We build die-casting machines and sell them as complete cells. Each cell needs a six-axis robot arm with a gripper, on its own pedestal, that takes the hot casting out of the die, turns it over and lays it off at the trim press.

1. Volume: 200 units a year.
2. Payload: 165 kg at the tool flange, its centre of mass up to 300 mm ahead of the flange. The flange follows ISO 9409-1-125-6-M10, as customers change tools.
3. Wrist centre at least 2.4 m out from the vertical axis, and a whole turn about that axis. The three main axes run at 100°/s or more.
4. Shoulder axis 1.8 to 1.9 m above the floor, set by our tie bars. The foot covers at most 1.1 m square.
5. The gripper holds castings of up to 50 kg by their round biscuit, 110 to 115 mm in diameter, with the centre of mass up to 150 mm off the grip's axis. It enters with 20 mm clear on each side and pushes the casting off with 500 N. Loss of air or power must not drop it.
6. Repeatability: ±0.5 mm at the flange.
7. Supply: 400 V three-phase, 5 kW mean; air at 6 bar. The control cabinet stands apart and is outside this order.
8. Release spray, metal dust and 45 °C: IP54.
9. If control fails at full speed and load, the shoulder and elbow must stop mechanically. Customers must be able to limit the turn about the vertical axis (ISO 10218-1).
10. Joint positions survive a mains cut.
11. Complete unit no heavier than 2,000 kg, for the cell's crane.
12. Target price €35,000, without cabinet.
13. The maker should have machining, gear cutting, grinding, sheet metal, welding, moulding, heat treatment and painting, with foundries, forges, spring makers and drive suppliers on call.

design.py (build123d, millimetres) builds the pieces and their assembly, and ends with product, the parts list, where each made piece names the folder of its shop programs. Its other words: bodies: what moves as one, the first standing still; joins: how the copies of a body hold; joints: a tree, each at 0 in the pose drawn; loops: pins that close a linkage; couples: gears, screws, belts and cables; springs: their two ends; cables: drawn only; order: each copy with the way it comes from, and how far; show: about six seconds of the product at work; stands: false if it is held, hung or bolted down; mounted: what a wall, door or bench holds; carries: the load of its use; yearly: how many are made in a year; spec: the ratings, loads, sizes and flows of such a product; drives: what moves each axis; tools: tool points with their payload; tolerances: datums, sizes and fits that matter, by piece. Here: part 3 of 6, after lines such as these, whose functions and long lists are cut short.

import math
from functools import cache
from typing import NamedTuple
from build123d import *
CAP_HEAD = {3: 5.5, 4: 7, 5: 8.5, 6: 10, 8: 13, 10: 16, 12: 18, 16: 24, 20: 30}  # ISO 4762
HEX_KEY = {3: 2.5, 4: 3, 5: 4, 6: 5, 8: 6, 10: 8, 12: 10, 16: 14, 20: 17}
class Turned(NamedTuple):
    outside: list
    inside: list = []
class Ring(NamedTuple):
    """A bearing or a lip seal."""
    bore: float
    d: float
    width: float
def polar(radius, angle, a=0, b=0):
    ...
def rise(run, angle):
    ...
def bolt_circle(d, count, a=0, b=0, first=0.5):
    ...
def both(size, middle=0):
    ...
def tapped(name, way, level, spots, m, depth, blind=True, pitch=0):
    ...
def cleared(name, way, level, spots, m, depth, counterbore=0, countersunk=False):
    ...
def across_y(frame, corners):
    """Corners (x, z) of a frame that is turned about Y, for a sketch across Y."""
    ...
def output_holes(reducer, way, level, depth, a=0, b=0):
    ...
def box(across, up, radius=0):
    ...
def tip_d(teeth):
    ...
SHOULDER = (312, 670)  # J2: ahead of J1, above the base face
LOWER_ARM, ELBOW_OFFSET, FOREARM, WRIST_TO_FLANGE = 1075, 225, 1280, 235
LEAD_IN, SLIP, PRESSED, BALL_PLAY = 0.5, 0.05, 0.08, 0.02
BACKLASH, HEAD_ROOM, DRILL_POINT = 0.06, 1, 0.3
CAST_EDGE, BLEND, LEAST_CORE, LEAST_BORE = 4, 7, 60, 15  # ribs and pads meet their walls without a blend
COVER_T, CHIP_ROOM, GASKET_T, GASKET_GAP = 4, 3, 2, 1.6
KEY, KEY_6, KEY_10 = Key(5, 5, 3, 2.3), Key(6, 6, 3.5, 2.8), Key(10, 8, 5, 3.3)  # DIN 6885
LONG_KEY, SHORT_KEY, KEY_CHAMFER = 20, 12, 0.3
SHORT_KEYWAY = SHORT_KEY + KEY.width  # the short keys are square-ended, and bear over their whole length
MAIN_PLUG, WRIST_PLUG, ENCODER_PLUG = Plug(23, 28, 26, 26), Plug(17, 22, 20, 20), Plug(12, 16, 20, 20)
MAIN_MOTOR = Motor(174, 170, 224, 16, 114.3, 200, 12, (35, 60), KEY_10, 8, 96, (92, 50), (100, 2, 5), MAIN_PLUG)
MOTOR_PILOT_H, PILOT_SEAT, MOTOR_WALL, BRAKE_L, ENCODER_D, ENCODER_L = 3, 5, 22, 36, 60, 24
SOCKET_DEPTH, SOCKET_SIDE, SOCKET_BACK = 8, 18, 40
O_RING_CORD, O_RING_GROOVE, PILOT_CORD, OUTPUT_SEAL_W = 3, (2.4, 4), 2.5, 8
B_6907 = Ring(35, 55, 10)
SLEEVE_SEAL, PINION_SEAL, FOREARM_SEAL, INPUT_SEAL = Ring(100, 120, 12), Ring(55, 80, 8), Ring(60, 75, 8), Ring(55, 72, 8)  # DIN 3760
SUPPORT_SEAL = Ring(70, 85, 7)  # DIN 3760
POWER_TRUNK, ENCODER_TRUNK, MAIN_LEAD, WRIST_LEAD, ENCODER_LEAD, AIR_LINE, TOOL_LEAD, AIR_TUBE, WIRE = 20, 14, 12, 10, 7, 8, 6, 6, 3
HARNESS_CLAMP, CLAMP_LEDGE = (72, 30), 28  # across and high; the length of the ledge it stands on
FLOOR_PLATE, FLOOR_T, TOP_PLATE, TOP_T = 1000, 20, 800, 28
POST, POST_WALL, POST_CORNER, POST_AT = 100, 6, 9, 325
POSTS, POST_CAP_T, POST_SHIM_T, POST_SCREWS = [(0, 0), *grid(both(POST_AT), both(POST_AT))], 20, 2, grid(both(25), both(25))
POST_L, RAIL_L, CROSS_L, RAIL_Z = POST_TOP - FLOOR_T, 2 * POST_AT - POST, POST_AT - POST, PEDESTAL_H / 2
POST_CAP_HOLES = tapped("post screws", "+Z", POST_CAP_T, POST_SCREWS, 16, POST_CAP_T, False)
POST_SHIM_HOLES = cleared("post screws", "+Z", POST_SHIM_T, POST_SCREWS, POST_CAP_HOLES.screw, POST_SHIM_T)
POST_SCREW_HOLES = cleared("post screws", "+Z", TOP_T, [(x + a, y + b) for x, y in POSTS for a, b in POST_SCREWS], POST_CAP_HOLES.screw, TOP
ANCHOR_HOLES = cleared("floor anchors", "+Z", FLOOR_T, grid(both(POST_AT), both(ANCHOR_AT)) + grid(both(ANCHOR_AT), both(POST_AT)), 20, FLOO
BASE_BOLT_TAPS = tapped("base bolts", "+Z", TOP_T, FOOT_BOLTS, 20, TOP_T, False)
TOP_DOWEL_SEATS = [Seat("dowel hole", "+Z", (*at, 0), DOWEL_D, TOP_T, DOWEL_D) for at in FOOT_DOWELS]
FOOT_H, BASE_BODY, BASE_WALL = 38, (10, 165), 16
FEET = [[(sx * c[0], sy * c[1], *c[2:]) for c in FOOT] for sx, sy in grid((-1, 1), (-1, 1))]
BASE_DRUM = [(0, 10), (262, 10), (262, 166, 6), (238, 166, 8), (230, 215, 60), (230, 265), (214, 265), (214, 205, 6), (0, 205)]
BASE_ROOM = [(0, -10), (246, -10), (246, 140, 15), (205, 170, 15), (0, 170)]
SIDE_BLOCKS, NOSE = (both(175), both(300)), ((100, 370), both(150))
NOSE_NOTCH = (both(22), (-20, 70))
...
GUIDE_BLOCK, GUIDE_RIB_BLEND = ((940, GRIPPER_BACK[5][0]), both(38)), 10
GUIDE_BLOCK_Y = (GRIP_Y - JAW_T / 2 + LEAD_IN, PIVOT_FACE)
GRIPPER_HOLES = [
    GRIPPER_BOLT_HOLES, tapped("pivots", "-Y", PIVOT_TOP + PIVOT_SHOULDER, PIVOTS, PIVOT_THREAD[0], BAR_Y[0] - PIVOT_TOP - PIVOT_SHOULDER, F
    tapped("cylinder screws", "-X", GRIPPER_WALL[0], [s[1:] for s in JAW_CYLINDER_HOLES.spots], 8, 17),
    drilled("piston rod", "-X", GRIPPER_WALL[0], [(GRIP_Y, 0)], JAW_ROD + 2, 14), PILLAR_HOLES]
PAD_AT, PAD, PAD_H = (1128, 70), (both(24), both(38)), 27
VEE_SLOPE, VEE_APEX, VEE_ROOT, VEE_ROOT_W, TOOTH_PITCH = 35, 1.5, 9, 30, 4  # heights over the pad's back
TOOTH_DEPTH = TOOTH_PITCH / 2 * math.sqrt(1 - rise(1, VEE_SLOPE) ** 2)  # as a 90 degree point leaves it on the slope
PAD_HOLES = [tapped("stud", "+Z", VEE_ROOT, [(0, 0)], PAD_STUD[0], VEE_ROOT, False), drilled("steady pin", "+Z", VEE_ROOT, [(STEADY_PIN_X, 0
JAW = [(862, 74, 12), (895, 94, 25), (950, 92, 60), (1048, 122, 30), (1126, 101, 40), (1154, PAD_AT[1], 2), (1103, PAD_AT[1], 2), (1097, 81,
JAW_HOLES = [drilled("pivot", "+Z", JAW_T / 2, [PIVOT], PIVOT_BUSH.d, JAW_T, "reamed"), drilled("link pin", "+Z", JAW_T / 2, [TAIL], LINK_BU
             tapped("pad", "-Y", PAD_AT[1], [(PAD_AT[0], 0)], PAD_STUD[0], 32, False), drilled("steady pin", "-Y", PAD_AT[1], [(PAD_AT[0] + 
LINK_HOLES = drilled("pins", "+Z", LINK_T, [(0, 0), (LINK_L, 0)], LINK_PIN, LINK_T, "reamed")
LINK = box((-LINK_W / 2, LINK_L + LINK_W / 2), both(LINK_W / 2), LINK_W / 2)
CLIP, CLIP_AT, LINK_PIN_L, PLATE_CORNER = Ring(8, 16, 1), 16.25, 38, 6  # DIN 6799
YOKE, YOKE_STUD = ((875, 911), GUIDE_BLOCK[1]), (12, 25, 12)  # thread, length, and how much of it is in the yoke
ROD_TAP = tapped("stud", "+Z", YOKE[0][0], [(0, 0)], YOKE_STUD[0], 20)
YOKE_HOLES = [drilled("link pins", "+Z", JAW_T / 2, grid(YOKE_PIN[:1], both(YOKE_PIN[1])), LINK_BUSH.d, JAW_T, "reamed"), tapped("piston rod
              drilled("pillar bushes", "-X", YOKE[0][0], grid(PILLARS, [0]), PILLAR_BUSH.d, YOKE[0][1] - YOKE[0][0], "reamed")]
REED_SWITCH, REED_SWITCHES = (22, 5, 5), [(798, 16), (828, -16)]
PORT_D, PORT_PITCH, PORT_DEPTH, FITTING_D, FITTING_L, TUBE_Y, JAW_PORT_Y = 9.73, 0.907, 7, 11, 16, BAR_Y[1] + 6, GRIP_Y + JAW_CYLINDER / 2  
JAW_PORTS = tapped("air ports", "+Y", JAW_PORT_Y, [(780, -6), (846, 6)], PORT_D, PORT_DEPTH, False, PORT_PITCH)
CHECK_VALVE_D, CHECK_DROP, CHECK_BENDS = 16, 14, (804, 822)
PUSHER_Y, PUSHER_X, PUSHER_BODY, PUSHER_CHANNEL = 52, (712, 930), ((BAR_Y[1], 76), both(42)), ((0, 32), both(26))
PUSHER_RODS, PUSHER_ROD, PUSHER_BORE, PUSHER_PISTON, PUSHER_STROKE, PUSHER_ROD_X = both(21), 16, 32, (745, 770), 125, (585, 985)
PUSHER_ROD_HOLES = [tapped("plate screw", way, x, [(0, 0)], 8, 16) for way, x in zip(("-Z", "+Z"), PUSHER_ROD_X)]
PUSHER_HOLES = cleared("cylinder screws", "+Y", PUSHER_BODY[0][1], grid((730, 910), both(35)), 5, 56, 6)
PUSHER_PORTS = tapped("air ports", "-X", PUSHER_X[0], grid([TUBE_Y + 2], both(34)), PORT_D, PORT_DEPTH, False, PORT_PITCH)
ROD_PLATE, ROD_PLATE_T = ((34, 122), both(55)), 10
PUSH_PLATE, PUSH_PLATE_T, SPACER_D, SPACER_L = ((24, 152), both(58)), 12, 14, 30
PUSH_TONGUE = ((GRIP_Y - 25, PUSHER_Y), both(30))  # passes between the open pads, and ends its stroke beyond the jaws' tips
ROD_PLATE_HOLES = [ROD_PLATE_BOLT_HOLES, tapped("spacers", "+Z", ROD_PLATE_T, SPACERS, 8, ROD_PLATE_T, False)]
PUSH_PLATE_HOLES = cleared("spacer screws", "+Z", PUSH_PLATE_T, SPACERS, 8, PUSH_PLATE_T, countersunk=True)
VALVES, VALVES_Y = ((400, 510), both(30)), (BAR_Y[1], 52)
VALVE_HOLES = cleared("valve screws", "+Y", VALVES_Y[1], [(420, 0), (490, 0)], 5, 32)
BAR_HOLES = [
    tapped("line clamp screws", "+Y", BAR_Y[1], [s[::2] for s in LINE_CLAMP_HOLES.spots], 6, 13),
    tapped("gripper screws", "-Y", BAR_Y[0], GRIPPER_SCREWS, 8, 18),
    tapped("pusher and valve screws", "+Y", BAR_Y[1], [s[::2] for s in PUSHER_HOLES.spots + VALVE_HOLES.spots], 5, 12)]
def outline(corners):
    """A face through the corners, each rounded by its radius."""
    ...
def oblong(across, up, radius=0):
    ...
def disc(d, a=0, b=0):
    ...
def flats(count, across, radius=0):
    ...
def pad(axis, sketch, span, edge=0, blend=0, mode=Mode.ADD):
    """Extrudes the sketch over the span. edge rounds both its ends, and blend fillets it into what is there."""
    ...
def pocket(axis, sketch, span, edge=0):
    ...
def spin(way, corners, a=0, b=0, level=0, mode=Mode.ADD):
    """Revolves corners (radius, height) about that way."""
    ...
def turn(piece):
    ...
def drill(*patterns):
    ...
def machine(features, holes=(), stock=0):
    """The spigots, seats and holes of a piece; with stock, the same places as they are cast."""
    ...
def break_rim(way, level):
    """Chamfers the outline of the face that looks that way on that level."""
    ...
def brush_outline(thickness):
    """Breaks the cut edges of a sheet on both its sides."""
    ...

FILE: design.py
def tooth_gap(module, count, backlash):
    """One gap between involute teeth of 20 degrees, about +x."""
    pitch_r, pressure = module * count / 2, math.radians(20)
    base_r, root_r, top_r = pitch_r * math.cos(pressure), pitch_r - 1.25 * module, pitch_r + 1.2 * module
    low_r = max(base_r, root_r)
    flank = []
    for r in (low_r + (top_r - low_r) * k / 4 for k in range(5)):
        roll = math.acos(min(1, base_r / r))
        half = (math.pi * module / 2 + backlash) / (2 * pitch_r) + math.tan(roll) - roll - math.tan(pressure) + pressure
        flank.append((r, math.degrees(half)))
    if root_r < base_r - 0.01:
        flank.insert(0, (root_r, flank[0][1]))
    return [polar(r, -half) for r, half in flank[::-1]] + [polar(r, half) for r, half in flank]


def hob(teeth):
    """Spur teeth, one of them on +x."""
    gap = [Vector(p) for p in tooth_gap(teeth.module, teeth.count, BACKLASH)]
    flanks = Wire.make_polygon([p.rotate(Axis.Z, 360 * (k + 0.5) / teeth.count) for k in range(teeth.count) for p in gap])
    pocket("Z", Face(disc(2 * tip_d(teeth)).outer_wire(), [flanks]), teeth.span)


def hub_keyway(d, key, span):
    pocket("Z", oblong((0, d / 2 + key.in_hub), both(key.width / 2)), span)


def shaft_keyway(d, middle, length):
    pocket("X", oblong(both(KEY.width / 2), both(length / 2, middle), KEY.width / 2), (d / 2 - KEY.in_shaft, d))


def fitted_key(d, key, span):
    """The key that a bought shaft comes with."""
    pad("X", oblong(both(key.width / 2), span, key.width / 2), (d / 2 - key.in_shaft, d / 2 - key.in_shaft + key.height))


# ================================================================ pedestal


def make_floor_plate():
    with BuildPart() as plate:
        with BuildSketch():
            RectangleRounded(FLOOR_PLATE, FLOOR_PLATE, POST_WALL)
        extrude(amount=FLOOR_T)
        break_rim("+Z", FLOOR_T)
        drill(ANCHOR_HOLES)
    return plate.part


def make_top_plate():
    with BuildPart() as plate:
        with BuildSketch():
            RectangleRounded(TOP_PLATE, TOP_PLATE, POST_WALL)
        extrude(amount=TOP_T)
        break_rim("-Z", 0)
        break_rim("+Z", TOP_T)
        machine(TOP_DOWEL_SEATS, [BASE_BOLT_TAPS, POST_SCREW_HOLES])
    return plate.part


def square_tube(length):
    with BuildPart() as tube:
        with BuildSketch():
            RectangleRounded(POST, POST, POST_CORNER)
            RectangleRounded(POST - 2 * POST_WALL, POST - 2 * POST_WALL, POST_CORNER - POST_WALL, mode=Mode.SUBTRACT)
        extrude(amount=length)
    return tube.part


def make_post():
    return square_tube(POST_L)


def make_post_cap():
    return plate(oblong(both(POST / 2), both(POST / 2), POST_CORNER), (0, POST_CAP_T), POST_CAP_HOLES)


def make_post_shim():
    return plate(oblong(both(POST / 2), both(POST / 2), POST_CORNER), (0, POST_SHIM_T), POST_SHIM_HOLES)


def make_rail():
    return square_tube(RAIL_L)


def make_cross_member():
    return square_tube(CROSS_L)


# ================================================================ base and connector box


def inset(spans, wall):
    return [(low + wall, high - wall) for low, high in spans]


def make_base(stock=0):
    with BuildPart() as base:
        spin("+Z", BASE_DRUM)
        for block in (SIDE_BLOCKS, NOSE):
            pad("Z", oblong(*block, 2 * CAST_EDGE), BASE_BODY, CAST_EDGE)
        for foot in FEET:
            pad("Z", outline(foot), (0, FOOT_H))
        pad("X", outline(ZERO_LUG), ZERO_LUG_X, blend=BLEND)
        # Cable throat and the trunk that the connector box slips over
        pad("X", oblong(*THROAT, CAST_EDGE), (TRUNK_WALL[0], THROAT_X[1]))
        pad("X", oblong(THROAT[0], (BASE_BODY[0], BASE_BODY[1] - 1), CAST_EDGE), (THROAT_X[0], SIDE_BLOCKS[0][0]))
        pad("X", oblong(both(TRUNK_HALF), TRUNK_Z, CAST_EDGE), TRUNK_WALL)
        for y in both(TRUNK_HALF - TRUNK_SIDE / 2):
            pad("X", oblong(both(TRUNK_SIDE / 2, y), (BOX_NOTCH[1], TRUNK_Z[1]), CAST_EDGE), (THROAT_X[0], TRUNK_WALL[0]))
        # Hollow from below
        under = (BASE_ROOM[0][1], BASE_BODY[1] - BASE_WALL)
        spin("+Z", BASE_ROOM, mode=Mode.SUBTRACT)
        for block in (SIDE_BLOCKS, NOSE):
            pocket("Z", oblong(*inset(block, BASE_WALL), BASE_WALL), under, 2 * CAST_EDGE)
        pocket("X", oblong(*THROAT_ROOM, BASE_WALL), (THROAT_X[0], SIDE_BLOCKS[0][0]))
        for side in (-1, 1):
            pad("Z", oblong(FORK_BOSSES[0], sorted(side * y for y in FORK_BOSSES[1]), CAST_EDGE), FORK_BOSSES[2])
        pocket("X", oblong(*NOSE_NOTCH, BASE_WALL), both(BASE_WALL + 1, NOSE[0][1]))
        pad("Z", disc(STOP_BOSS, *STOP_SOCKET.spots[0][:2]), (BASE_BODY[1] - STOP_SOCKET.depth, BASE_BODY[1] - CAST_EDGE))
        machine(BASE_SEATS, BASE_HOLES, stock)
        if stock:  # the stop pin's socket is cored, so that its boss freezes with the walls
            drill(STOP_SOCKET._replace(d=STOP_SOCKET.d - 2 * stock))
    return base.part


def turned(piece, *holes):
    with BuildPart() as part:
        turn(piece)
        drill(*holes)
    return part.part


def make_cable_sleeve():
    return turned(SLEEVE, SLEEVE_HOLES)


def make_box_hood():
    (low, top), half, wide = BOX_Z, BOX_HALF, BOX_HALF + BOX_T
    with BuildPart() as hood:
        outside = [(-wide, low), (-wide, top, BOX_BEND + BOX_T), (wide, top, BOX_BEND + BOX_T), (wide, low)]
        inside = [(half, low), (half, top - BOX_T, BOX_BEND), (-half, top - BOX_T, BOX_BEND), (-half, low)]
        pad("X", outline(outside + inside), BOX_X)
        pad("Z", oblong(*BOX_TONGUE), (top - BOX_T, top))
        pocket("Y", oblong((BOX_NOTCH[0], BOX_X[1]), (low, BOX_NOTCH[1])), both(wide))
        pocket("Y", outline([(BOX_X[0], low), (BOX_X[0] + BOX_CHAMFER, low), (BOX_X[0], low + BOX_CHAMFER)]), both(wide))
        brush_outline(BOX_T)
        drill(*HOOD_HOLES, *HOOD_CORNER_HOLES)
    return hood.part


def panel_openings():
    inlets = [oblong(*(both(size / 2 + LEAD_IN, middle) for size, middle in zip(INLET_BODY, at)), BOX_T) for at in INLETS]
    return [*inlets, disc(AIR_INLET_D + LEAD_IN, *AIR_INLET), oblong(*HATCH_WINDOW, 5), *[disc(CLINCH_SHANK[0], *at) for at in HATCH_SCREWS]]


def make_box_tray():
    back, low, top, mitre = BOX_X[0], BOX_Z[0], BOX_Z[1] - BOX_T, BOX_T * math.tan(math.radians(22.5))
    with BuildPart() as tray:
        outside = [(TRAY_FRONT, low), (back + BOX_CHAMFER, low, BOX_BEND + BOX_T), (back, low + BOX_CHAMFER, BOX_BEND + BOX_T), (back, top)]
        inside = [(PANEL_X, top), (PANEL_X, low + BOX_CHAMFER + mitre, BOX_BEND), (back + BOX_CHAMFER + mitre, low + BOX_T, BOX_BEND), (TRAY_FRONT, low + BOX_T)]
        pad("Y", outline(outside + inside), both(BOX_HALF))
        chamfer(tray.edges().filter_by(Axis.X).group_by(Axis.Z)[-1], BOX_BEND)
        for opening in panel_openings():
            pocket("X", opening, (back, PANEL_X))
        drill(INLET_HOLES, BOX_EARTH_HOLE)
    return tray.part


def make_box_front():
    """Seam welded to hood and tray, it shuts the box; the leads leave it through the cable entry frame."""
    with BuildPart() as front:
        pad("X", oblong(both(BOX_HALF), inset([BOX_Z], BOX_T)[0]), BOX_FRONT_X)
        chamfer(front.edges().filter_by(Axis.X).group_by(Axis.Z)[-1], BOX_BEND)
        for opening in (oblong(*ENTRY_WINDOW, 5), *[disc(CLINCH_SHANK[0], *at) for at in ENTRY_SCREWS]):
            pocket("X", opening, BOX_FRONT_X)
    return front.part


def make_hatch():
    """Carries the battery pack and the backup board, which come out with it."""
    with BuildPart() as hatch:
        pad("X", oblong(*HATCH, 6), (HATCH_X - BOX_T, HATCH_X))
        drill(HATCH_HOLES, STANDOFF_HOLES, BATTERY_HOLES)
    return hatch.part


def gasket(frame, screw_holes, spots):
    with BuildPart() as seal:
        with BuildSketch():
            add(frame)
            with Locations(*spots):
                Circle(screw_holes.d / 2, mode=Mode.SUBTRACT)
        extrude(amount=GASKET_T)
    return seal.part


def make_hatch_gasket():
    return gasket(oblong(*HATCH, 6) - oblong(*HATCH_WINDOW, 5), HATCH_HOLES, HATCH_SCREWS)


def make_backup_board():
    with BuildPart() as board:
        with BuildSketch():
            Rectangle(*BOARD)
        extrude(amount=BOARD_T)
        drill(BOARD_HOLES)
    return board.part


# ================================================================ turret and its gears


def standing_out(way, face, thickness):
    return (face - thickness, face) if way[0] == "+" else (face, face + thickness)


def make_turret(stock=0):
    motor_pad = lambda at: oblong(*(both(MAIN_MOTOR.square / 2, c) for c in at), 10)
    with BuildPart() as turret:
        spin("+Z", TURRET_DRUM)
        pad("Z", outline(DECK), DECK_Z, blend=BLEND)
        # Column of the J1 motor
        pad("Z", disc(COLUMN_D, *J1_MOTOR_AT), (DECK_Z[0] + 1, J1_MOTOR_Z - 1), blend=8)
        pad("Z", motor_pad(J1_MOTOR_AT), (J1_MOTOR_Z - COLUMN_FLANGE, J1_MOTOR_Z), blend=8)
        # Ribs under the deck
        root, toe, sole = RIB_FOOT
        for angle, reach in DECK_RIBS.items():
            with BuildSketch(Plane.XZ.rotated((0, 0, angle))):
                Polygon((root, sole), (toe, sole), (reach, DECK_Z[0] + 2), (root, DECK_Z[0] + 2), align=None)
            extrude(amount=DECK_RIB_T / 2, both=True)
        for x in NEAR_RIBS:
            pad("X", outline(NEAR_RIB), both(DECK_RIB_T / 2, x))
        # Cheeks of the balancer
        pad("Y", outline(INNER_CHEEK) - oblong(*CABLE_ARCH, 50), INNER_CHEEK_Y)
        pad("Y", outline(CHEEK_RIM), CHEEK_RIM_Y)
        pad("Y", outline(OUTER_CHEEK), OUTER_CHEEK_Y, CAST_EDGE)
        for way, y in zip(("-Y", "+Y"), both(CHEEK_FACE, BALANCER_Y)):
            pad("Y", disc(CHEEK_BOSS, *TRUNNION), standing_out(way, y, CHEEK_BOSS_W))
        for way, y, (x, z) in CHEEK_PADS:
            pad("Y", oblong(both(CHEEK_PAD[0] / 2, x), both(CHEEK_PAD[1] / 2, z), 10), standing_out(way, y, CHEEK_PAD[2]), 2)
        for way, y, x in FORK_PADS:
            pad("Y", oblong(both(FORK_PAD[0] / 2, x), both(FORK_PAD[1] / 2, FORK_PAD_Z), CAST_EDGE), standing_out(way, y, FORK_PAD[2]))
        # Shoulder: stand, reducer ring, motor cup and forward stop
        pad("Y", outline(STAND), STAND_Y, 2 * CAST_EDGE, blend=CAST_EDGE)
        spin("+Y", J2_RING, *SHOULDER)
        pad("Z", outline(ZERO_PAD), ZERO_PAD_Z)
        pad("Y", disc(CUP_D, *SHOULDER) + outline(CUP_CHIN_WALL), (CUP_Y[0], J2_INPUT_Y), blend=CAST_EDGE)
        for span, rib in (*STAND_RIBS, CHEEK_GUSSET):
            pad("X", outline(rib), span)
        pad("Y", outline(TURRET_STOP), TURRET_STOP_Y, CAST_EDGE, blend=CAST_EDGE)
        pocket("Y", disc(CUP_D - 2 * CUP_WALL, *SHOULDER) + outline(CUP_CHIN), CUP_Y)
        pad("Y", motor_pad(SHOULDER), (J2_MOTOR_Y, CUP_Y[1]))
        pad("Y", oblong(*MOTOR_LEDGE[0], 10), MOTOR_LEDGE[1])
        pocket("Y", outline(STAND_ROOM), STAND_ROOM_Y, 2 * CAST_EDGE)
        pocket("Y", outline(STAND_RECESS), STAND_RECESS_Y, 2 * CAST_EDGE)
        pocket("Z", oblong(*CUP_WINDOW[:2], 15), CUP_WINDOW[2])
        pocket("Z", disc(GEAR_CHAMBER) - disc(CENTRE_BOSS), (CENTRE_BEARING_Z, DECK_Z[0]))
        pocket("Z", disc(PINION_POCKET, *J1_MOTOR_AT), (J1_INPUT_Z - 2, DECK_Z[0]))
        spin("+Z", COLUMN_CORE, *J1_MOTOR_AT, mode=Mode.SUBTRACT)
        machine(TURRET_SEATS, TURRET_HOLES, stock)
        if not stock:
            for way, y in zip(("-Y", "+Y"), both(CHEEK_FACE, BALANCER_Y)):
                break_rim(way, y)
    return turret.part


def gear(piece, teeth, keyed=None, key=KEY, holes=()):
    """keyed: the part of the bore that has the keyway."""
    with BuildPart() as wheel:
        turn(piece)
        hob(teeth)
        if keyed:
            hub_keyway(keyed[0], key, keyed[1:])
        drill(*holes)
    return wheel.part


def make_centre_gear():
    return gear(CENTRE_GEAR, CENTRE_TEETH, holes=[CENTRE_GEAR_HOLES])


def make_j1_pinion():
    return gear(J1_PINION, J1_TEETH, J1_PINION_KEYWAY, KEY_10)


# ================================================================ lower arm


def beam(side, plan, edge):
    """What a side view and a plan view have in common, with its edges rounded."""
    reach = 2 * LOWER_ARM
    common = (extrude(Plane.XZ * side, reach, both=True, mode=Mode.PRIVATE) & extrude(outline(plan), reach, both=True, mode=Mode.PRIVATE)).solid()
    flanks = [f for f in common.faces() if abs(f.normal_at().Y) < 1e-6]
    return common.fillet(edge, [e for e in common.edges() if sum(e in f.edges() for f in flanks) == 1])


def arm_side(wall=0):
    """Two round hubs, a straight front edge and a waisted back."""
    low, high = SHOULDER_HUB - wall, ELBOW_HUB - wall
    front = -90 + math.degrees(math.asin((low - high) / LOWER_ARM))
    level, (fall, fall_r), (climb, climb_r) = ARM_BACK - wall, ARM_FALL, ARM_RISE
    on_low, on_high = polar(low, 90 - fall), polar(high, 90 + climb, LOWER_ARM)
    knees = [(on_high[0] - (on_high[1] - level) / math.tan(math.radians(climb)), level, climb_r + wall), (on_low[0] + (on_low[1] - level) / math.tan(math.radians(fall)), level, fall_r + wall)]
    ends = polar(low, front), polar(high, front, LOWER_ARM)
    long_edges = outline([*ends, on_high, *knees, on_low]).edges().sort_by(Axis.X)[1:-1]
    hubs = [Edge.make_three_point_arc(on_low, (-low, 0), ends[0]), Edge.make_three_point_arc(ends[1], (LOWER_ARM + high, 0), on_high)]
    return Face(Wire([*long_edges, *hubs]))


def stop_slot(end, wall=0):
    """Cuts the slot in that end of the stop lug, or the slot with its wall."""
    (inward, outward), (near, far) = STOP_SLOTS[end], STOP_SLOT_Y
    corners = box((inward - wall, outward + wall), (-wall, STOP_SLEEVES[end].length + 2 * ARM_EDGE), 2 * BLEND + wall)
    pocket("Y", outline(across_y(STOP_FEET[end], corners)), (near - wall, far + wall), CAST_EDGE + wall)

def make_lower_arm(stock=0):
    inner_face, outer_face = ARM_PLAN[0][1], ARM_BOSS_Y[1]
    with BuildPart() as room:
        add(beam(arm_side(ARM_WALL), ARM_ROOM_PLAN, CAST_EDGE))
        add(beam(outline(BULGE_ROOM_SIDE), BULGE_ROOM_PLAN, CAST_EDGE))
        pocket("Y", disc(HUB_COVER + 2 * ARM_WALL), (0, outer_face))
        pocket("Y", disc(2 * SHOULDER_HUB - ARM_WALL), (HUBS[0][2] - ARM_WALL, outer_face))
        pocket("Y", disc(2 * ELBOW_HUB + 6 * ARM_WALL, LOWER_ARM), (0, outer_face))
        stop_slot(0, ARM_WALL)
    with BuildPart() as arm:
        add(beam(arm_side(), ARM_PLAN, ARM_EDGE))
        # The root swells over the turret's ring, and carries the stop lug
        add(beam(outline(BULGE_SIDE), BULGE_PLAN, 2 * ARM_EDGE))
        pad("Y", outline(ARM_STOP), ARM_STOP_Y, CAST_EDGE)
        pocket("Y", outline(ARM_STOP_NOTCH), ARM_STOP_NOTCH_Y)
        pocket("Y", disc(RING_CLEAR), (ARM_STOP_NOTCH_Y[0], inner_face))
        for end in range(len(STOP_SLOTS)):
            stop_slot(end)
        pad("Y", outline(ELBOW_STOP), ELBOW_STOP_Y, CAST_EDGE, blend=BLEND)
        pad("Y", outline(BUFFER) - disc(2 * BUFFER_R, LOWER_ARM), BUFFER_Y)
        # Forked crank of the balancer
        for span in ((CRANK_Y[0], CRANK_SLOT[0]), (CRANK_SLOT[1], CRANK_Y[1])):
            pad("Y", outline(CRANK_LUG), span, CAST_EDGE, blend=BLEND)
        for span in ((CRANK_SLOT[0], EYE_SLOT[0]), (EYE_SLOT[1], CRANK_SLOT[1])):
            pad("Y", disc(EYE_BOSS, 0, CRANK), span)
        pad("Y", disc(CHEEK_BOSS, 0, CRANK), (CRANK_Y[1] - 1, CRANK_FACE))
        add(room.part, mode=Mode.SUBTRACT)
        pocket("Y", disc(HUB_RECESS) & oblong(both(HUB_RECESS), (-HUB_RECESS, HUB_FLAT)), (HUBS[0][2], outer_face), 2 * CAST_EDGE)
        pocket("Y", disc(HUB_RECESS - ARM_EDGE, LOWER_ARM), (HUBS[1][2], outer_face + ARM_EDGE), 2 * CAST_EDGE)
        for at in ARM_BOSSES:
            pad("Y", disc(ARM_BOSS_D, *at), ARM_BOSS_Y, 2)
        for at in CORED_BOSSES:
            spin("+Y", BOSS_DIMPLE, *at, mode=Mode.SUBTRACT)
        for at in RIM_BOSSES:
            pad("Y", disc(RIM_BOSS_D, *at), RIM_BOSS_Y, 2)
        # The harness is clamped where it goes in and where it comes out, clear of the windows' edges
        extrude(HUB_CLAMP * oblong(both(CLAMP_LEDGE / 2), both(HARNESS_CLAMP[0] / 2), CAST_EDGE), ARM_EDGE, -HUB_CLAMP.z_axis.direction)
        pocket("Y", outline(CABLE_ENTRY), CABLE_ENTRY_Y, CAST_EDGE)
        pad("Z", outline(EXIT_LEDGE), CABLE_EXIT_Z)
        pocket("Z", outline(CABLE_EXIT), CABLE_EXIT_Z, CAST_EDGE)
        for x, y, _ in HUBS:
            spin("+Y", GREASE_ROOM, x, level=y, mode=Mode.SUBTRACT)
        machine(ARM_SEATS, ARM_HOLES, stock)
        if not stock:
            break_rim("+Y", CRANK_FACE)
    return arm.part


def make_back_stop_sleeve():
    return turned(STOP_CUPS[BACK_SLEEVE], STOP_LID_TAP)


def make_forward_stop_sleeve():
    return turned(STOP_CUPS[FORWARD_SLEEVE], STOP_LID_TAP)


def make_elbow_stop_sleeve():
    return turned(STOP_CUPS[ELBOW_SLEEVE], STOP_LID_TAP)


def make_stop_seat():
    return turned(STOP_SEAT)


def make_hub_cover():
    with BuildPart() as cover:
        with BuildSketch():
            Circle(HUB_COVER / 2 - LEAD_IN)
            with Locations((HUB_PORT_R, 0)):
                Circle(HUB_COVER_PORT / 2, mode=Mode.SUBTRACT)
        extrude(amount=COVER_T)
        drill(HUB_COVER_HOLES)
    return cover.part


# ================================================================ balancer


def make_balancer_can():
    with BuildPart() as can:
        with BuildSketch(Plane.XY.offset(CAN_Z[0])):
            Circle(CAN_D / 2)
            Circle(CAN_D / 2 - CAN_WALL, mode=Mode.SUBTRACT)
        extrude(amount=CAN_Z[1] - CAN_Z[0])
        pocket("X", disc(CAN_BOSS_D), both(CAN_D))
    return can.part


def make_rear_cap():
    with BuildPart() as cap:
        turn(REAR_CAP)
        rim = CAN_D / 2
        spin("+Z", [(0, CAN_END), (rim, CAN_END, CAN_CORNER), (rim, 0), (0, 0)], mode=Mode.INTERSECT)
        drill(JACK_HOLES)
    return cap.part


def make_can_ring():
    with BuildPart() as ring:
        pad("Z", flats(8, CAP_FLATS, CAP_CORNER) - disc(CAN_RING_BORE), CAN_RING_Z)
        drill(CAN_RING_HOLES)
    return ring.part


def make_can_boss():
    with BuildPart() as boss:
        turn(CAN_BOSS)
        machine(CAN_BOSS_SEATS)
    return boss.part


def make_front_cap():
    with BuildPart() as cap:
        pad("Z", flats(8, CAP_FLATS, CAP_CORNER), FRONT_CAP_Z)
        chamfer(cap.edges().group_by(Axis.Z)[-1], CAP_CHAMFER)
        machine(FRONT_CAP_SEATS, FRONT_CAP_HOLES)
    return cap.part


def make_guide_ring():
    return turned(GUIDE_RING)


def make_clamp_ring():
    with BuildPart() as ring:
        pad("Z", disc(CLAMP_RING[0]) - disc(CLAMP_RING[1]), CLAMP_RING_Z)
        drill(CLAMP_RING_HOLES)
    return ring.part


def long_keys(shaft):
    """Diameter and place of the two keyed seats of a drive shaft."""
    return [(d, end - KEY_FROM_END) for d, _, end in shaft.outside[-3::2]]


def ground_tube(piece, keyed=False, holes=()):
    """A length of stock tube or bar whose seats are ground."""
    start, end = piece.outside[0][1], piece.outside[-1][2]
    inside = piece.inside[0][0] / 2 if piece.inside else 0
    with BuildPart() as tube:
        spin("+Z", [(inside, start), *[(d / 2, z) for d, *span in piece.outside for z in span], (inside, end)])
        for d, middle in long_keys(piece) if keyed else ():
            shaft_keyway(d, middle, LONG_KEY)
        drill(*holes)
    return tube.part


def make_guide_tube():
    return ground_tube(GUIDE_TUBE)


def make_tip_bush():
    return turned(TIP_BUSH)


def make_spring_plate():
    return turned(PISTON)


def make_spring_plate_bush():
    return turned(PISTON_BUSH)


def make_balancer_rod():
    return ground_tube(BALANCER_ROD, holes=[ROD_HOLE])


def coil(sizes):
    with BuildPart() as spring:
        with BuildSketch():
            Circle(sizes.d / 2)
            Circle(sizes.d / 2 - sizes.wire, mode=Mode.SUBTRACT)
        extrude(amount=SPRING_FITTED)
    return spring.part


def make_outer_spring():
    return coil(SPRINGS["Outer spring"])


def make_middle_spring():
    return coil(SPRINGS["Middle spring"])


def make_inner_spring():
    return coil(SPRINGS["Inner spring"])


def make_core_spring():
    return coil(SPRINGS["Core spring"])


def make_rod_eye():
    with BuildPart() as eye:
        pad("X", outline(EYE), both(EYE_W / 2))
        machine(EYE_SEATS, [EYE_HOLE])
    return eye.part


def make_trunnion():
    return turned(TRUNNION_PIN, PIN_HOLES, PIN_PORT, *TRUNNION_DUCTS)


def make_crank_pin():
    return turned(CRANK_PIN, PIN_HOLES, PIN_PORT, *CRANK_DUCTS)


# ================================================================ elbow and forearm


def make_elbow_housing(stock=0):
    with BuildPart() as housing:
        spin("+Y", J3_DRUM)
        pad("Y", outline(ELBOW_BLOCK), ELBOW_BLOCK_Y, 3 * CAST_EDGE)
        pad("Y", outline(ELBOW_WEB), ELBOW_WEB_Y, CAST_EDGE)
        pad("Y", outline(ELBOW_LUG), ELBOW_LUG_Y, CAST_EDGE)
        pad("Y", outline(UP_LUG), UP_LUG_Y, CAST_EDGE)
        extrude(DRUM_CLAMP * oblong(both(CLAMP_LEDGE / 2), DRUM_LEDGE[0], CAST_EDGE), DRUM_LEDGE[1], -DRUM_CLAMP.z_axis.direction)
        pad("Y", oblong(both(MAIN_MOTOR.square / 2), both(MAIN_MOTOR.square / 2), 10), (J3_MOTOR_Y, J3_DRUM[0][1]))
        # Gearbox of the wrist motors
        pad("X", oblong(both(GEARBOX_HALF), both(GEARBOX_HALF, ELBOW_OFFSET), 12), MOTOR_PLATE_X)
        pad("X", outline(MOTOR_PAD), (MOTOR_X, MOTOR_PLATE_X[0]))
        pad("X", disc(WAIST_D, 0, ELBOW_OFFSET), WAIST_X, blend=BLEND)
        for at in WRIST_MOTORS_AT:
            pad("X", disc(PINION_BOSS, *at), (MOTOR_PLATE_X[0] + 2, WAIST_X[1] + 2), 2 * CAST_EDGE, blend=CAST_EDGE)
        pad("X", disc(ROUND_FLANGE, 0, ELBOW_OFFSET), (WAIST_X[1] - CAST_EDGE, FOREARM_X))
        for x in GEARBOX_PADS:
            pad("Z", oblong(both(11, x), GEARBOX_PAD_Y, 10), GEARBOX_PAD_Z, 2)
        pocket("Y", disc(*LUG_POCKET), LUG_POCKET_Y, 2 * CAST_EDGE)
        pocket("Y", outline(ELBOW_ROOM), ELBOW_ROOM_Y, 2 * CAST_EDGE)
        pocket("Y", oblong(*ELBOW_SLOT, 13), (ELBOW_BLOCK_Y[0], ELBOW_PAD_Y[1]))
        pocket("X", oblong(*ELBOW_WINDOW, 20), (MOTOR_X - 10, MOTOR_PLATE_X[1]))
        pad("Y", oblong(*ELBOW_PAD, 10), ELBOW_PAD_Y, 2)
        # Gear room, with the boss for the bearing of the long J4 pinion
        pocket("X", disc(GEAR_ROOM_D, 0, ELBOW_OFFSET), (GEAR_ROOM_X, FOREARM_X))
        pocket("X", disc(PINION_ROOMS[0][0], *WRIST_MOTORS_AT[0]), (J4_BOSS_X[1], J4_ROOM_END))
        pad("X", disc(J4_BEARING_BOSS, *WRIST_MOTORS_AT[0]), J4_BOSS_X)
        pocket("X", disc(B_6907.d - 2 * CAST_EDGE, *WRIST_MOTORS_AT[0]), J4_BOSS_X)
        machine(ELBOW_SEATS, ELBOW_HOLES, stock)
        if not stock:
            break_rim("+Y", J3_FLANGE_Y)
    return housing.part


def make_j4_pinion():
    return gear(PINIONS[0], J4_TRAIN[1], PINION_KEYWAY, KEY_6)


def make_j5_pinion():
    return gear(PINIONS[1], J5_TRAIN[1], PINION_KEYWAY, KEY_6)


def make_j6_pinion():
    return gear(PINIONS[2], J6_TRAIN[1], PINION_KEYWAY, KEY_6)


def make_j4_wheel():
    return gear(J4_WHEEL, J4_TRAIN[2], J4_KEYWAY)


def make_j5_wheel():
    return gear(J5_WHEEL, J5_TRAIN[2], J5_KEYWAY)


def make_j6_wheel():
    return gear(J6_WHEEL, J6_TRAIN[2], J6_KEYWAY)


def make_j4_shaft():
    return ground_tube(J4_SHAFT, keyed=True)


def make_j5_shaft():
    return ground_tube(J5_SHAFT, keyed=True)


def make_j6_shaft():
    return ground_tube(J6_SHAFT, keyed=True)


def make_steady_bush():
    return turned(STEADY)


def forearm_skin():
    with BuildPart() as skin:
        spin("+X", FOREARM_SKIN)
        for x in FOREARM_PADS:
            with BuildSketch(Plane.XY.offset(FOREARM_PAD_Z[0])):
                with Locations((x, 0)):
                    SlotOverall(FOREARM_PAD[1], FOREARM_PAD[0], rotation=90)
            extrude(amount=FOREARM_PAD_Z[1] - FOREARM_PAD_Z[0], taper=2)
    return skin.part


def make_forearm(stock=0):
    skin = forearm_skin()
    with BuildPart() as forearm:
        add(skin)
        spin("+X", FOREARM_ROOM, mode=Mode.SUBTRACT)
        machine(FOREARM_SEATS, FOREARM_HOLES, stock)
    return forearm.part


# ================================================================ wrist


def make_wrist_housing(stock=0):
    with BuildPart() as housing:
        spin("+X", WRIST_NECK)
        pad("Y", disc(WRIST_BOSS), WRIST_BOSS_Y, CAST_EDGE, blend=BLEND)
        pad("Y", disc(WRIST_DRUM), WRIST_DRUM_Y, 2 * CAST_EDGE)
        pad("X", oblong(*WRIST_WEB), WRIST_WEB_X, CAST_EDGE)
        pocket("Y", disc(SEAL_RELIEF), (SEAL_RELIEF_Y, JOURNAL_Y))
        pad("Y", disc(SUPPORT_SEAL.bore), (SEAL_RELIEF_Y, JOURNAL_FOOT))
        spin("+X", NECK_ROOM, mode=Mode.SUBTRACT)
        pocket("X", disc(MITRE_ROOM_D), MITRE_ROOM_X)
        pocket("Y", disc(MITRE_ROOM_D + 2), MITRE_ROOM_Y)
        machine(WRIST_SEATS, WRIST_HOLES, stock)
        if not stock:
            break_rim("-X", WRIST_BACK)
    return housing.part


def make_seal_race():
    with BuildPart() as race:
        turn(SEAL_RACE)
        spin("+Z", [*LIP_RAMP, (SUPPORT_SEAL.d / 2, LIP_RAMP[1][1])], mode=Mode.SUBTRACT)
    return race.part


def keyed_shaft(piece, d, keys, socket=None, holes=()):
    with BuildPart() as shaft:
        turn(piece)
        for middle in keys:
            shaft_keyway(d, middle, SHORT_KEYWAY)
        if socket:
            hub_keyway(socket[0], KEY, socket[1:])
        drill(*holes)
    return shaft.part


def make_quill():
    return keyed_shaft(QUILL, LARGE_MITRE[3], [QUILL_KEY], QUILL.inside[0])


def make_stub_shaft():
    return keyed_shaft(STUB, GEAR_BORE, [STUB_KEY], STUB_KEYWAY, [STUB_TAP])


def make_cross_shaft():
    return keyed_shaft(CROSS_SHAFT, GEAR_BORE, CROSS_KEYS, holes=CROSS_SHAFT_TAPS)


def make_cartridge():
    return turned(CARTRIDGE, PULLER_TAPS)


def make_bearing_spacer():
    return turned(BEARING_SPACER)

def make_quill_spacer():
    return turned(QUILL_SPACER)


def make_transfer_gear():
    return gear(TRANSFER_GEAR, TRANSFER_TEETH, TRANSFER_GEAR.inside[0], holes=[RAM_HOLES])


def make_idler():
    return gear(IDLER, IDLER_TEETH)


def make_idler_spacer():
    return plate(disc(IDLER_SPACER.outside[0][0]) - disc(IDLER_SPACER.inside[0][0]), IDLER_GAP)


def make_idler_pin():
    return turned(IDLER_PIN, IDLER_PIN_TAP, IDLER_PIN_HOLES)


def make_swing_body(stock=0):
    with BuildPart() as body:
        spin("+X", SWING_CONE)
        pad("Y", disc(SWING_BARREL, CROSS_X), SWING_BARREL_Y, CAST_EDGE, blend=BLEND)
        pad("Y", oblong(*OVAL, OVAL_R), OVAL_Y)
        pad("X", outline(BRIDGE), BRIDGE_X)
        pad("Y", outline(BRIDGE_PAD), (BRIDGE_Y, BRIDGE_Y + CAST_EDGE))
        pad("Y", disc(SEAL_COLLAR), (SEAL_COLLAR_Y, OVAL_Y[0]))
        for side in (-1, 1):
            pad("Z", disc(*PORT_BOSS), sorted(side * z for z in PORT_BOSS_Z))
            pocket("Z", disc(*PORT_BOSS), sorted(side * z for z in (PORT_BOSS_Z[1], SWING_CONE[2][0])))
        pocket("Y", disc(DRUM_CLEAR), (WRIST_DRUM_Y[0], WRIST_DRUM_Y[1] + 3))
        pocket("Y", oblong(*OVAL_POCKET, OVAL_POCKET_R), (OVAL_FLOOR, OVAL_Y[1]))
        pocket("Y", disc(SWING_ROOM, CROSS_X), SWING_ROOM_Y)
        machine(SWING_SEATS, SWING_HOLES, stock)
        if stock:
            pocket("Y", oblong(*OVAL_POCKET, OVAL_POCKET_R), (OVAL_Y[1], OVAL_Y[1] + stock))
    return body.part


def make_swing_arm(stock=0):
    with BuildPart() as arm:
        pad("Y", disc(SWING_DISC), SWING_DISC_Y)
        pad("Z", outline(TONGUE), ROUND_COVER_TONGUE[1])
        machine(SWING_ARM_SEATS, SWING_ARM_HOLES, stock)
        spin("+Y", SWING_POCKET, mode=Mode.SUBTRACT)
    return arm.part


def round_cover_sketch():
    return disc(SWING_DISC) + oblong(*ROUND_COVER_TONGUE, COVER_T)


def make_round_cover():
    with BuildPart() as cover:
        extrude(round_cover_sketch(), COVER_T, (0, 0, 1))
        drill(ROUND_COVER_HOLES)
    return cover.part


def make_oval_cover():
    with BuildPart() as cover:
        extrude(oblong(*OVAL, OVAL_R), COVER_T, (0, 0, 1))
        extrude(oblong(*OVAL_TONGUE, COVER_T), COVER_T, (0, 0, 1))
        fillet(cover.edges().filter_by(Axis.Z).filter_by_position(Axis.X, OVAL_TONGUE[0][0], OVAL[0][1]), COVER_T)
        drill(OVAL_COVER_HOLES, LINE_GUIDE_TAPS)
    return cover.part


def make_line_bracket():
    (foot, under), front, top = BRACKET_Y, WRIST_FRONT + BRACKET_T, BRACKET_Y[1] + BRACKET_T
    with BuildPart() as bracket:
        outside = [(front, foot), (front, top, BRACKET_BEND + BRACKET_T), (BRACKET_END, top)]
        inside = [(BRACKET_END, under), (WRIST_FRONT, under, BRACKET_BEND), (WRIST_FRONT, foot)]
        pad("Z", outline(outside + inside), both(BRACKET_W / 2))
        fillet(bracket.edges().filter_by(Axis.Y).group_by(Axis.X)[0] + bracket.edges().filter_by(Axis.X).group_by(Axis.Y)[0], BRACKET_T)
        drill(BRACKET_HOLES, BRACKET_GUIDE_TAPS)
    return bracket.part


def make_oval_gasket():
    return gasket(oblong(*OVAL, OVAL_R) - oblong(*OVAL_POCKET, OVAL_POCKET_R), OVAL_COVER_HOLES, OVAL_SCREWS)


def make_tool_flange():
    return turned(TOOL_FLANGE, *FLANGE_HOLES, FLANGE_GAUGE)


# ================================================================ extractor tool


def make_adapter():
    return turned(ADAPTER, *ADAPTER_HOLES)


def make_bar():
    with BuildPart() as bar:
        pad("Y", outline(BAR_OUTLINE) - oblong(*BAR_SLOT, 9), BAR_Y)
        for way, y in zip(("-Y", "+Y"), BAR_Y):
            break_rim(way, y)
        drill(*BAR_HOLES)
    return bar.part


def pivot_rib():
    """The two pivot bosses, and the rib between them that carries the guide block."""
    with BuildSketch() as rib:
        with Locations(*PIVOTS):
            Circle(PIVOT_BOSS / 2)
        add(oblong(GUIDE_BLOCK[0], both(PIVOT[1])))
        fillet(rib.vertices().filter_by_position(Axis.Y, *both(PIVOT[1] - PIVOT_BOSS / 4)), GUIDE_RIB_BLEND)
    return rib.face()


def make_gripper_body():
    rib = pivot_rib() & outline(GRIPPER_BACK)
    with BuildPart() as body:
        pad("Y", outline(GRIPPER_BACK), GRIPPER_BACK_Y)
        pad("Y", oblong(GRIPPER_WALL, both(JAW_CYLINDER / 2)), both(JAW_CYLINDER / 2, GRIP_Y))
        pad("Y", rib, (PIVOT_FACE, GRIPPER_BACK_Y[0]))
        pad("Y", oblong(*GUIDE_BLOCK), GUIDE_BLOCK_Y)
        machine(GRIPPER_SEATS, GRIPPER_HOLES)
    return body.part


def plate(sketch, span, *holes):
    with BuildPart() as part:
        pad("Z", sketch, span)
        drill(*holes)
    return part.part


def make_jaw():
    return plate(outline(JAW), both(JAW_T / 2), *JAW_HOLES)


def make_jaw_pad():
    """The teeth run up both flanks of the vee, across the biscuit's axis."""
    back, front = PAD[0]
    teeth = [(back + k * TOOTH_PITCH / 2, VEE_APEX - TOOTH_DEPTH * (k % 2 == 0)) for k in range(2 * (front - back) // TOOTH_PITCH + 1)]
    with BuildPart() as grip:
        pad("Z", oblong(*PAD), (0, PAD_H))
        pocket("Z", oblong(PAD[0], both(VEE_ROOT_W / 2)), (VEE_ROOT, PAD_H))
        for y in both(VEE_ROOT_W / 2):
            foot = Vector(0, y, rise(abs(y), VEE_SLOPE))
            extrude(Pos(foot) * (Plane.XZ * outline([*teeth, (front, PAD_H), (back, PAD_H)])), PAD[1][1], foot.normalized(), mode=Mode.SUBTRACT)
        drill(*PAD_HOLES)
    return grip.part


def make_tie_plate():
    with BuildPart() as tie:
        with BuildSketch() as sketch:
            with Locations(*PIVOTS):
                Circle(PIVOT_D)
            with Locations((PIVOT[0], 0)):
                Rectangle(TIE_W, 2 * PIVOT[1])
            fillet(sketch.vertices().filter_by_position(Axis.Y, *both(PIVOT[1] - TIE_W / 2)), PLATE_CORNER)
        extrude(amount=TIE_T)
        drill(TIE_HOLES)
    return tie.part


def make_link():
    return plate(outline(LINK), (0, LINK_T), LINK_HOLES)


def make_yoke():
    return plate(oblong(*YOKE, PLATE_CORNER), both(JAW_T / 2), *YOKE_HOLES)


def make_rod_plate():
    return plate(oblong(*ROD_PLATE, PLATE_CORNER), (0, ROD_PLATE_T), *ROD_PLATE_HOLES)


def make_push_plate():
    return plate(oblong(*PUSH_PLATE, PLATE_CORNER) + oblong(*PUSH_TONGUE, PLATE_CORNER), (0, PUSH_PLATE_T), PUSH_PLATE_HOLES)


# ================================================================ bought: motors


def motor_levels(motor):
    """Along the shaft: the magnets, the brake behind them, and the encoder behind the rear bearing."""
    encoder = -motor.length - motor.cap[1] + MOTOR_WALL / 2
    brake = encoder + ENCODER_L + MOTOR_WALL / 2 + (motor.cap[1] > ENCODER_L) * MOTOR_WALL
    return (brake + BRAKE_L + 6, -MOTOR_WALL - 6), (brake, brake + BRAKE_L), (encoder, encoder + ENCODER_L)


def motor_holes(motor):
    return cleared("flange screws", "-Z", -motor.flange, bolt_circle(motor.circle, 4), motor.screw, motor.flange)


def shaft_tap(motor):
    return tapped("shaft end", "+Z", motor.shaft[1], [(0, 0)], motor.end_screw, 19)


def motor_sockets(motor):
    """Power and brake, then encoder: on the flank of a main motor, on the back of a wrist motor."""
    sockets = zip((motor.plug, ENCODER_PLUG), both(SOCKET_SIDE))
    if motor is MAIN_MOTOR:
        return [tapped("socket", "+X", motor.body / 2, [(side, SOCKET_BACK - motor.length)], plug.thread, SOCKET_DEPTH, False, 1) for plug, side in sockets]
    return [tapped("socket", "-Z", -motor.length - motor.cap[1], [(0, side)], plug.thread, SOCKET_DEPTH, False, 1) for plug, side in sockets]


@cache
def make_stator(motor):
    (_, brake, encoder), (circle, count, m) = motor_levels(motor), motor.cap_screws
    back = -motor.length - motor.cap[1]
    with BuildPart() as stator:
        pad("Z", oblong(both(motor.square / 2), both(motor.square / 2), 10), (-motor.flange, 0))
        pad("Z", flats(8, motor.body, 6), (-motor.length, -motor.flange / 2), 3)
        pad("Z", flats(8, motor.cap[0], 8), (back, MOTOR_WALL - motor.length), 4)
        # Ears and screw heads of the encoder cap
        for at in bolt_circle(circle, count, first=count / 8):
            pad("Z", disc(CAP_HEAD[m] + 4, *at), (back + m, MOTOR_WALL - motor.length))
            pad("Z", disc(CAP_HEAD[m], *at) - Pos(*at) * flats(6, HEX_KEY[m]), (back, back + m))
        pad("Z", disc(motor.pilot - SLIP), (0, MOTOR_PILOT_H))
        pocket("Z", disc(motor.rotor + 2), (brake[0], -MOTOR_WALL))
        pocket("Z", disc(ENCODER_D), encoder)
        pocket("Z", disc(motor.shaft[0] + SLIP), (encoder[1], MOTOR_PILOT_H))
        drill(motor_holes(motor), *motor_sockets(motor))
    return stator.part


@cache
def make_rotor(motor):
    (d, length), (magnets, _, encoder) = motor.shaft, motor_levels(motor)
    with BuildPart() as rotor:
        turn(Turned([(d, encoder[0] + SLIP, magnets[0]), (motor.rotor, *magnets), (d + 8, magnets[1], -MOTOR_WALL - SLIP), (d, -MOTOR_WALL - SLIP, length)]))
        fitted_key(d, motor.key, (10, length - 3))
        drill(shaft_tap(motor))
    return rotor.part


@cache
def make_brake(motor):
    span = motor_levels(motor)[1]
    return turned(Turned([(motor.rotor + 2, *span)], [(motor.shaft[0] + 4 * SLIP, *span)]))


@cache
def make_encoder(motor):
    span = motor_levels(motor)[2]
    return turned(Turned([(ENCODER_D, *span)], [(motor.shaft[0] + 4 * SLIP, *span)]))


@cache
def make_motor_plug(sizes):
    with BuildPart() as plug:
        turn(Turned([(sizes.thread, 1 - SOCKET_DEPTH, 0), (sizes.d, 0, sizes.height)]))
        pad("X", disc(sizes.thread, 0, sizes.height / 2), (0, sizes.reach))
    return plug.part


# ================================================================ bought: reducers


def main_bearings(reducer):
    """The angular-contact pair that carries the joint, and where each one stands."""
    section = round(reducer.carrier / 20)
    ring = Ring(reducer.carrier - 2 * section, reducer.carrier + 2 * section, section + 4)
    return ring, (section, reducer.levels[2] - OUTPUT_SEAL_W - 2 - ring.width)


def case_holes(reducer):
    circle, count, m = reducer.case_bolts
    return cleared("case screws", "+Z", reducer.levels[1], bolt_circle(circle, count), m, reducer.levels[1] - reducer.levels[0])


def carrier_holes(reducer):
    circle, count, m = reducer.output_bolts
    if reducer.through_bolted:
        return output_holes(reducer, "-Z", 0, reducer.levels[3])
    return tapped("output screws", "+Z", reducer.levels[3], bolt_circle(circle, count), m, reducer.short_taps or 2 * m + 2, not reducer.short_taps)


def o_ring_level(reducer):
    return reducer.levels[0] - 2 * O_RING_CORD


def make_reducer_case(reducer):
    (back, front, end, _), (ring, stands) = reducer.levels, main_bearings(reducer)
    pins = (stands[0] + ring.width, stands[1])
    with BuildPart() as case:
        turn(Turned([(reducer.spigot - SLIP, 0, back), (reducer.flange, back, front), (reducer.nose, front, end)], [(ring.d, 0, pins[0]), (reducer.carrier, *pins), (ring.d, pins[1], end)]))
        pocket("Z", disc(reducer.spigot + 1) - disc(reducer.spigot - 2 * O_RING_GROOVE[0]), both(O_RING_GROOVE[1] / 2, o_ring_level(reducer)))
        drill(case_holes(reducer))
    return case.part


def make_reducer_carrier(reducer):
    """Hold flange, cycloid discs with their cranks, and output flange; the lobes and planets are not drawn."""
    ring, stands = main_bearings(reducer)
    waist = (stands[0] - SLIP, stands[1] + ring.width + SLIP)
    with BuildPart() as carrier:
        turn(Turned([(reducer.carrier - SLIP, 0, waist[0]), (ring.bore - SLIP, *waist), (reducer.carrier - SLIP, waist[1], reducer.levels[3])], reducer.hollow))
        pad("Z", disc(reducer.carrier - 1) - disc(ring.bore - 1), (stands[0] + ring.width + 1, stands[1] - 1))
        pocket("Z", disc(reducer.face_ring + O_RING_GROOVE[1]) - disc(reducer.face_ring - O_RING_GROOVE[1]), both(O_RING_GROOVE[0], reducer.levels[3]))
        drill(carrier_holes(reducer))
    return carrier.part


@cache
def make_plain_ring(ring):
    return turned(Turned([(ring.d, 0, ring.width)], [(ring.bore, 0, ring.width)]))


@cache
def make_lip_seal(ring):
    lip, rim, w = ring.bore / 2 - 0.2, ring.d / 2, ring.width
    wall = (rim - lip) / 4
    with BuildPart() as seal:
        spin("+Z", [(rim, 0), (rim, w), (rim - wall, w), (rim - wall, wall), (lip + 2 * wall, wall), (lip + wall, w - 1), (lip, w - 2), (lip + wall, 0)])
    return seal.part


def make_output_seal(reducer):
    return make_lip_seal(Ring(reducer.carrier, main_bearings(reducer)[0].d, OUTPUT_SEAL_W))


def make_cord_ring(mean_d, cord, level):
    with BuildPart() as ring:
        with Locations((0, 0, level)):
            Torus(mean_d / 2, cord / 2)
    return ring.part


def make_o_ring(reducer):
    return make_cord_ring(reducer.spigot - 2 * O_RING_GROOVE[0] + O_RING_CORD, O_RING_CORD, o_ring_level(reducer))


def make_face_ring(reducer):
    return make_cord_ring(reducer.face_ring, O_RING_CORD, reducer.levels[3] - O_RING_GROOVE[0] / 2)


def make_pilot_ring(pilot, height):
    """Squeezed between the end of a spigot and the floor of its recess."""
    return make_cord_ring(pilot - PILOT_CORD - 1, PILOT_CORD, height + 1)


def make_j1_input():
    return turned(J1_SUN, J1_SUN_HOLES)


def make_socket_input(piece, key, *holes):
    """An input gear that is keyed onto the shaft that drives it."""
    with BuildPart() as sun:
        turn(piece)
        hub_keyway(piece.inside[0][0], key, piece.inside[0][1:])
        drill(*holes)
    return sun.part


def make_j4_input():
    blank = make_socket_input(J4_SUN, KEY, J4_SUN_TAP)
    with BuildPart() as sun:
        add(blank)
        spin("+Z", [*J4_RAMP, (FOREARM_SEAL.bore / 2, J4_RAMP[1][1])], mode=Mode.SUBTRACT)
    return sun.part


def make_shank_input(piece, *holes):
    """An input gear with a keyed shank for a mitre gear."""
    d, start, end = piece.outside[0]
    with BuildPart() as sun:
        turn(piece)
        fitted_key(d, KEY, both(SHORT_KEY / 2, (start + end) / 2))
        drill(*holes)
    return sun.part


# ================================================================ bought: gears, bearings and keys


@cache
def make_mitre_gear(sizes):
    """A straight mitre gear: its apex is the origin, and its back looks to +z."""
    module, count, face, hole, hub, back = sizes
    pitch_r, lean = module * count / 2, math.sqrt(0.5)
    toe = 1 - face * lean / pitch_r
    tip, root = ((pitch_r + h * module * lean, pitch_r - h * module * lean) for h in (1, -1.5))
    with BuildPart() as mitre:
        collar, front = hole / 2 + 3.5, round(root[1] * toe)
        spin("+Z", [(hole / 2, front), (root[0] * toe, front), (tip[0] * toe, tip[1] * toe), tip, root, (hub / 2, root[1]), (hub / 2, back - 2), (collar, back - 2), (collar, back), (hole / 2, back)])
        # Each gap is that of the spur gear on the back cone, and shrinks toward the apex
        heel = [Vector(r * lean, side, 2 * pitch_r - r * lean) for r, side in tooth_gap(module, count / lean, 3 * BACKLASH)]
        gap = loft([Face(Wire.make_polygon([p * share for p in heel])) for share in (toe - 0.05, 1.05)], ruled=True, mode=Mode.PRIVATE).solid()
        add([Rot(0, 0, 360 * (k + 0.5) / count) * gap for k in range(count)], mode=Mode.SUBTRACT)
        hub_keyway(hole, KEY, (0, back))
        if sizes == LARGE_MITRE:
            drill(MITRE_TAP)
    return mitre.part


def raceway(ring, play):
    land, w = ring.bore / 2 + 0.16 * (ring.d - ring.bore) + play, ring.width
    return [(land, 0.25 * w), (land - 0.1 * w, 0.4 * w), (land - 0.1 * w, 0.6 * w), (land, 0.75 * w)]


@cache
def make_inner_ring(ring):
    race = raceway(ring, 0)
    with BuildPart() as inner:
        spin("+Z", [(ring.bore / 2, 0), (race[0][0], 0), *race, (race[0][0], ring.width), (ring.bore / 2, ring.width)])
    return inner.part


@cache
def make_outer_ring(ring):
    """With its balls and seals."""
    race, w, rim, recess = raceway(ring, BALL_PLAY), ring.width, ring.d / 2 - 0.14 * (ring.d - ring.bore), 0.3
    with BuildPart() as outer:
        spin("+Z", [(ring.d / 2, 0), (rim, 0), (rim, recess), (race[0][0], recess), *race, (race[0][0], w - recess), (rim, w - recess), (rim, w), (ring.d / 2, w)])
    return outer.part


@cache
def make_key(length, form):
    with BuildPart() as key:
        with BuildSketch():
            form(length, KEY.width)
        extrude(amount=KEY.height)
        chamfer(key.faces().sort_by(Axis.Z)[0].edges() + key.faces().sort_by(Axis.Z)[-1].edges(), KEY_CHAMFER)
    return key.part


# ================================================================ bought: air and electric parts


def make_jaw_cylinder():
    with BuildPart() as body:
        pad("X", oblong(both(JAW_CYLINDER / 2, GRIP_Y), both(JAW_CYLINDER / 2), 8), JAW_CYLINDER_X, 1.5)
        for z in both(JAW_CYLINDER / 2 - 18):
            pocket("X", oblong(both(3, GRIP_Y - JAW_CYLINDER / 2), both(2.5, z)), JAW_CYLINDER_X)
        pocket("X", disc(JAW_BORE, GRIP_Y), (JAW_PISTON[0] + JAW_STROKE[0], JAW_PISTON[1] + JAW_STROKE[1]))
        pocket("X", disc(JAW_ROD + SLIP, GRIP_Y), (JAW_PISTON[1], JAW_CYLINDER_X[1]))
        drill(JAW_CYLINDER_HOLES, JAW_PORTS)
    return body.part


def make_jaw_piston():
    return turned(Turned([(JAW_BORE - SLIP, *JAW_PISTON), (JAW_ROD, JAW_PISTON[1], YOKE[0][0])]), ROD_TAP)


def make_air_fitting():
    return turned(Turned([(PORT_D, 1 - PORT_DEPTH, 0), (FITTING_D, 0, FITTING_L)], [(AIR_TUBE - 2, 1 - PORT_DEPTH, 2), (AIR_TUBE, 2, FITTING_L)]))


def make_air_tee():
    height = TUBE_Y - JAW_PORT_Y
    with BuildPart() as tee:
        turn(Turned([(PORT_D, 1 - PORT_DEPTH, 0), (FITTING_D + 1, 0, height + FITTING_D / 2)]))
        pad("X", disc(FITTING_D - 1, 0, height), both(FITTING_L))
        pocket("Z", disc(AIR_TUBE - 2), (-PORT_DEPTH, height))
        pocket("X", disc(AIR_TUBE, 0, height), both(FITTING_L))
    return tee.part


def make_check_valve():
    pilot = TUBE_Y - JAW_PORT_Y
    with BuildPart() as valve:
        turn(Turned([(PORT_D, 1 - PORT_DEPTH, 0), (CHECK_VALVE_D, 0, pilot + FITTING_D / 2)]))
        for height in (pilot, pilot - CHECK_DROP):
            pad("X", disc(FITTING_D - 1, 0, height), (-FITTING_L, 0))
            pocket("X", disc(AIR_TUBE, 0, height), (-FITTING_L, AIR_TUBE / 2))
        pocket("Z", disc(AIR_TUBE - 2), (-PORT_DEPTH, pilot - CHECK_DROP))
    return valve.part


def make_reed_switch():
    with BuildPart() as switch:
        Box(*REED_SWITCH, align=(Align.CENTER, Align.CENTER, Align.MIN))
    return switch.part


def make_pusher_cylinder():
    with BuildPart() as body:
        pad("X", oblong(*PUSHER_BODY, 2) - oblong(*PUSHER_CHANNEL, 2), PUSHER_X)
        for z in PUSHER_RODS:
            pocket("X", disc(PUSHER_BORE, PUSHER_Y, z), (PUSHER_PISTON[0], PUSHER_PISTON[1] + PUSHER_STROKE))
            pocket("X", disc(PUSHER_ROD + SLIP, PUSHER_Y, z), PUSHER_X)
        drill(PUSHER_HOLES, PUSHER_PORTS)
    return body.part


def make_pusher_rod():
    return turned(Turned([(PUSHER_ROD, PUSHER_ROD_X[0], PUSHER_PISTON[0]), (PUSHER_BORE - SLIP, *PUSHER_PISTON), (PUSHER_ROD, PUSHER_PISTON[1], PUSHER_ROD_X[1])]), *PUSHER_ROD_HOLES)

def make_valve_block():
    with BuildPart() as block:
        pad("Y", oblong(*VALVES, 3), VALVES_Y)
        for z in both(17):
            pad("Y", oblong(inset(VALVES, 6)[0], both(9, z), 2), (VALVES_Y[1], VALVES_Y[1] + 12))
        drill(VALVE_HOLES)
    return block.part


def gland(lead, a, b):
    return Pos(a, b) * flats(6, 1.5 * lead + 4, 2)


def make_junction_block():
    with BuildPart() as block:
        pad("X", oblong(*JUNCTION, 5), JUNCTION_X)
        for sizes in TRUNK_GLANDS + WRIST_GLANDS:
            pad("X", gland(*sizes), (JUNCTION_X[0] - GLAND_L, JUNCTION_X[0]))
        for sizes in J3_GLANDS:
            pad("Z", gland(*sizes), (JUNCTION[1][0] - GLAND_L, JUNCTION[1][0]))
        drill(JUNCTION_HOLES)
    return block.part
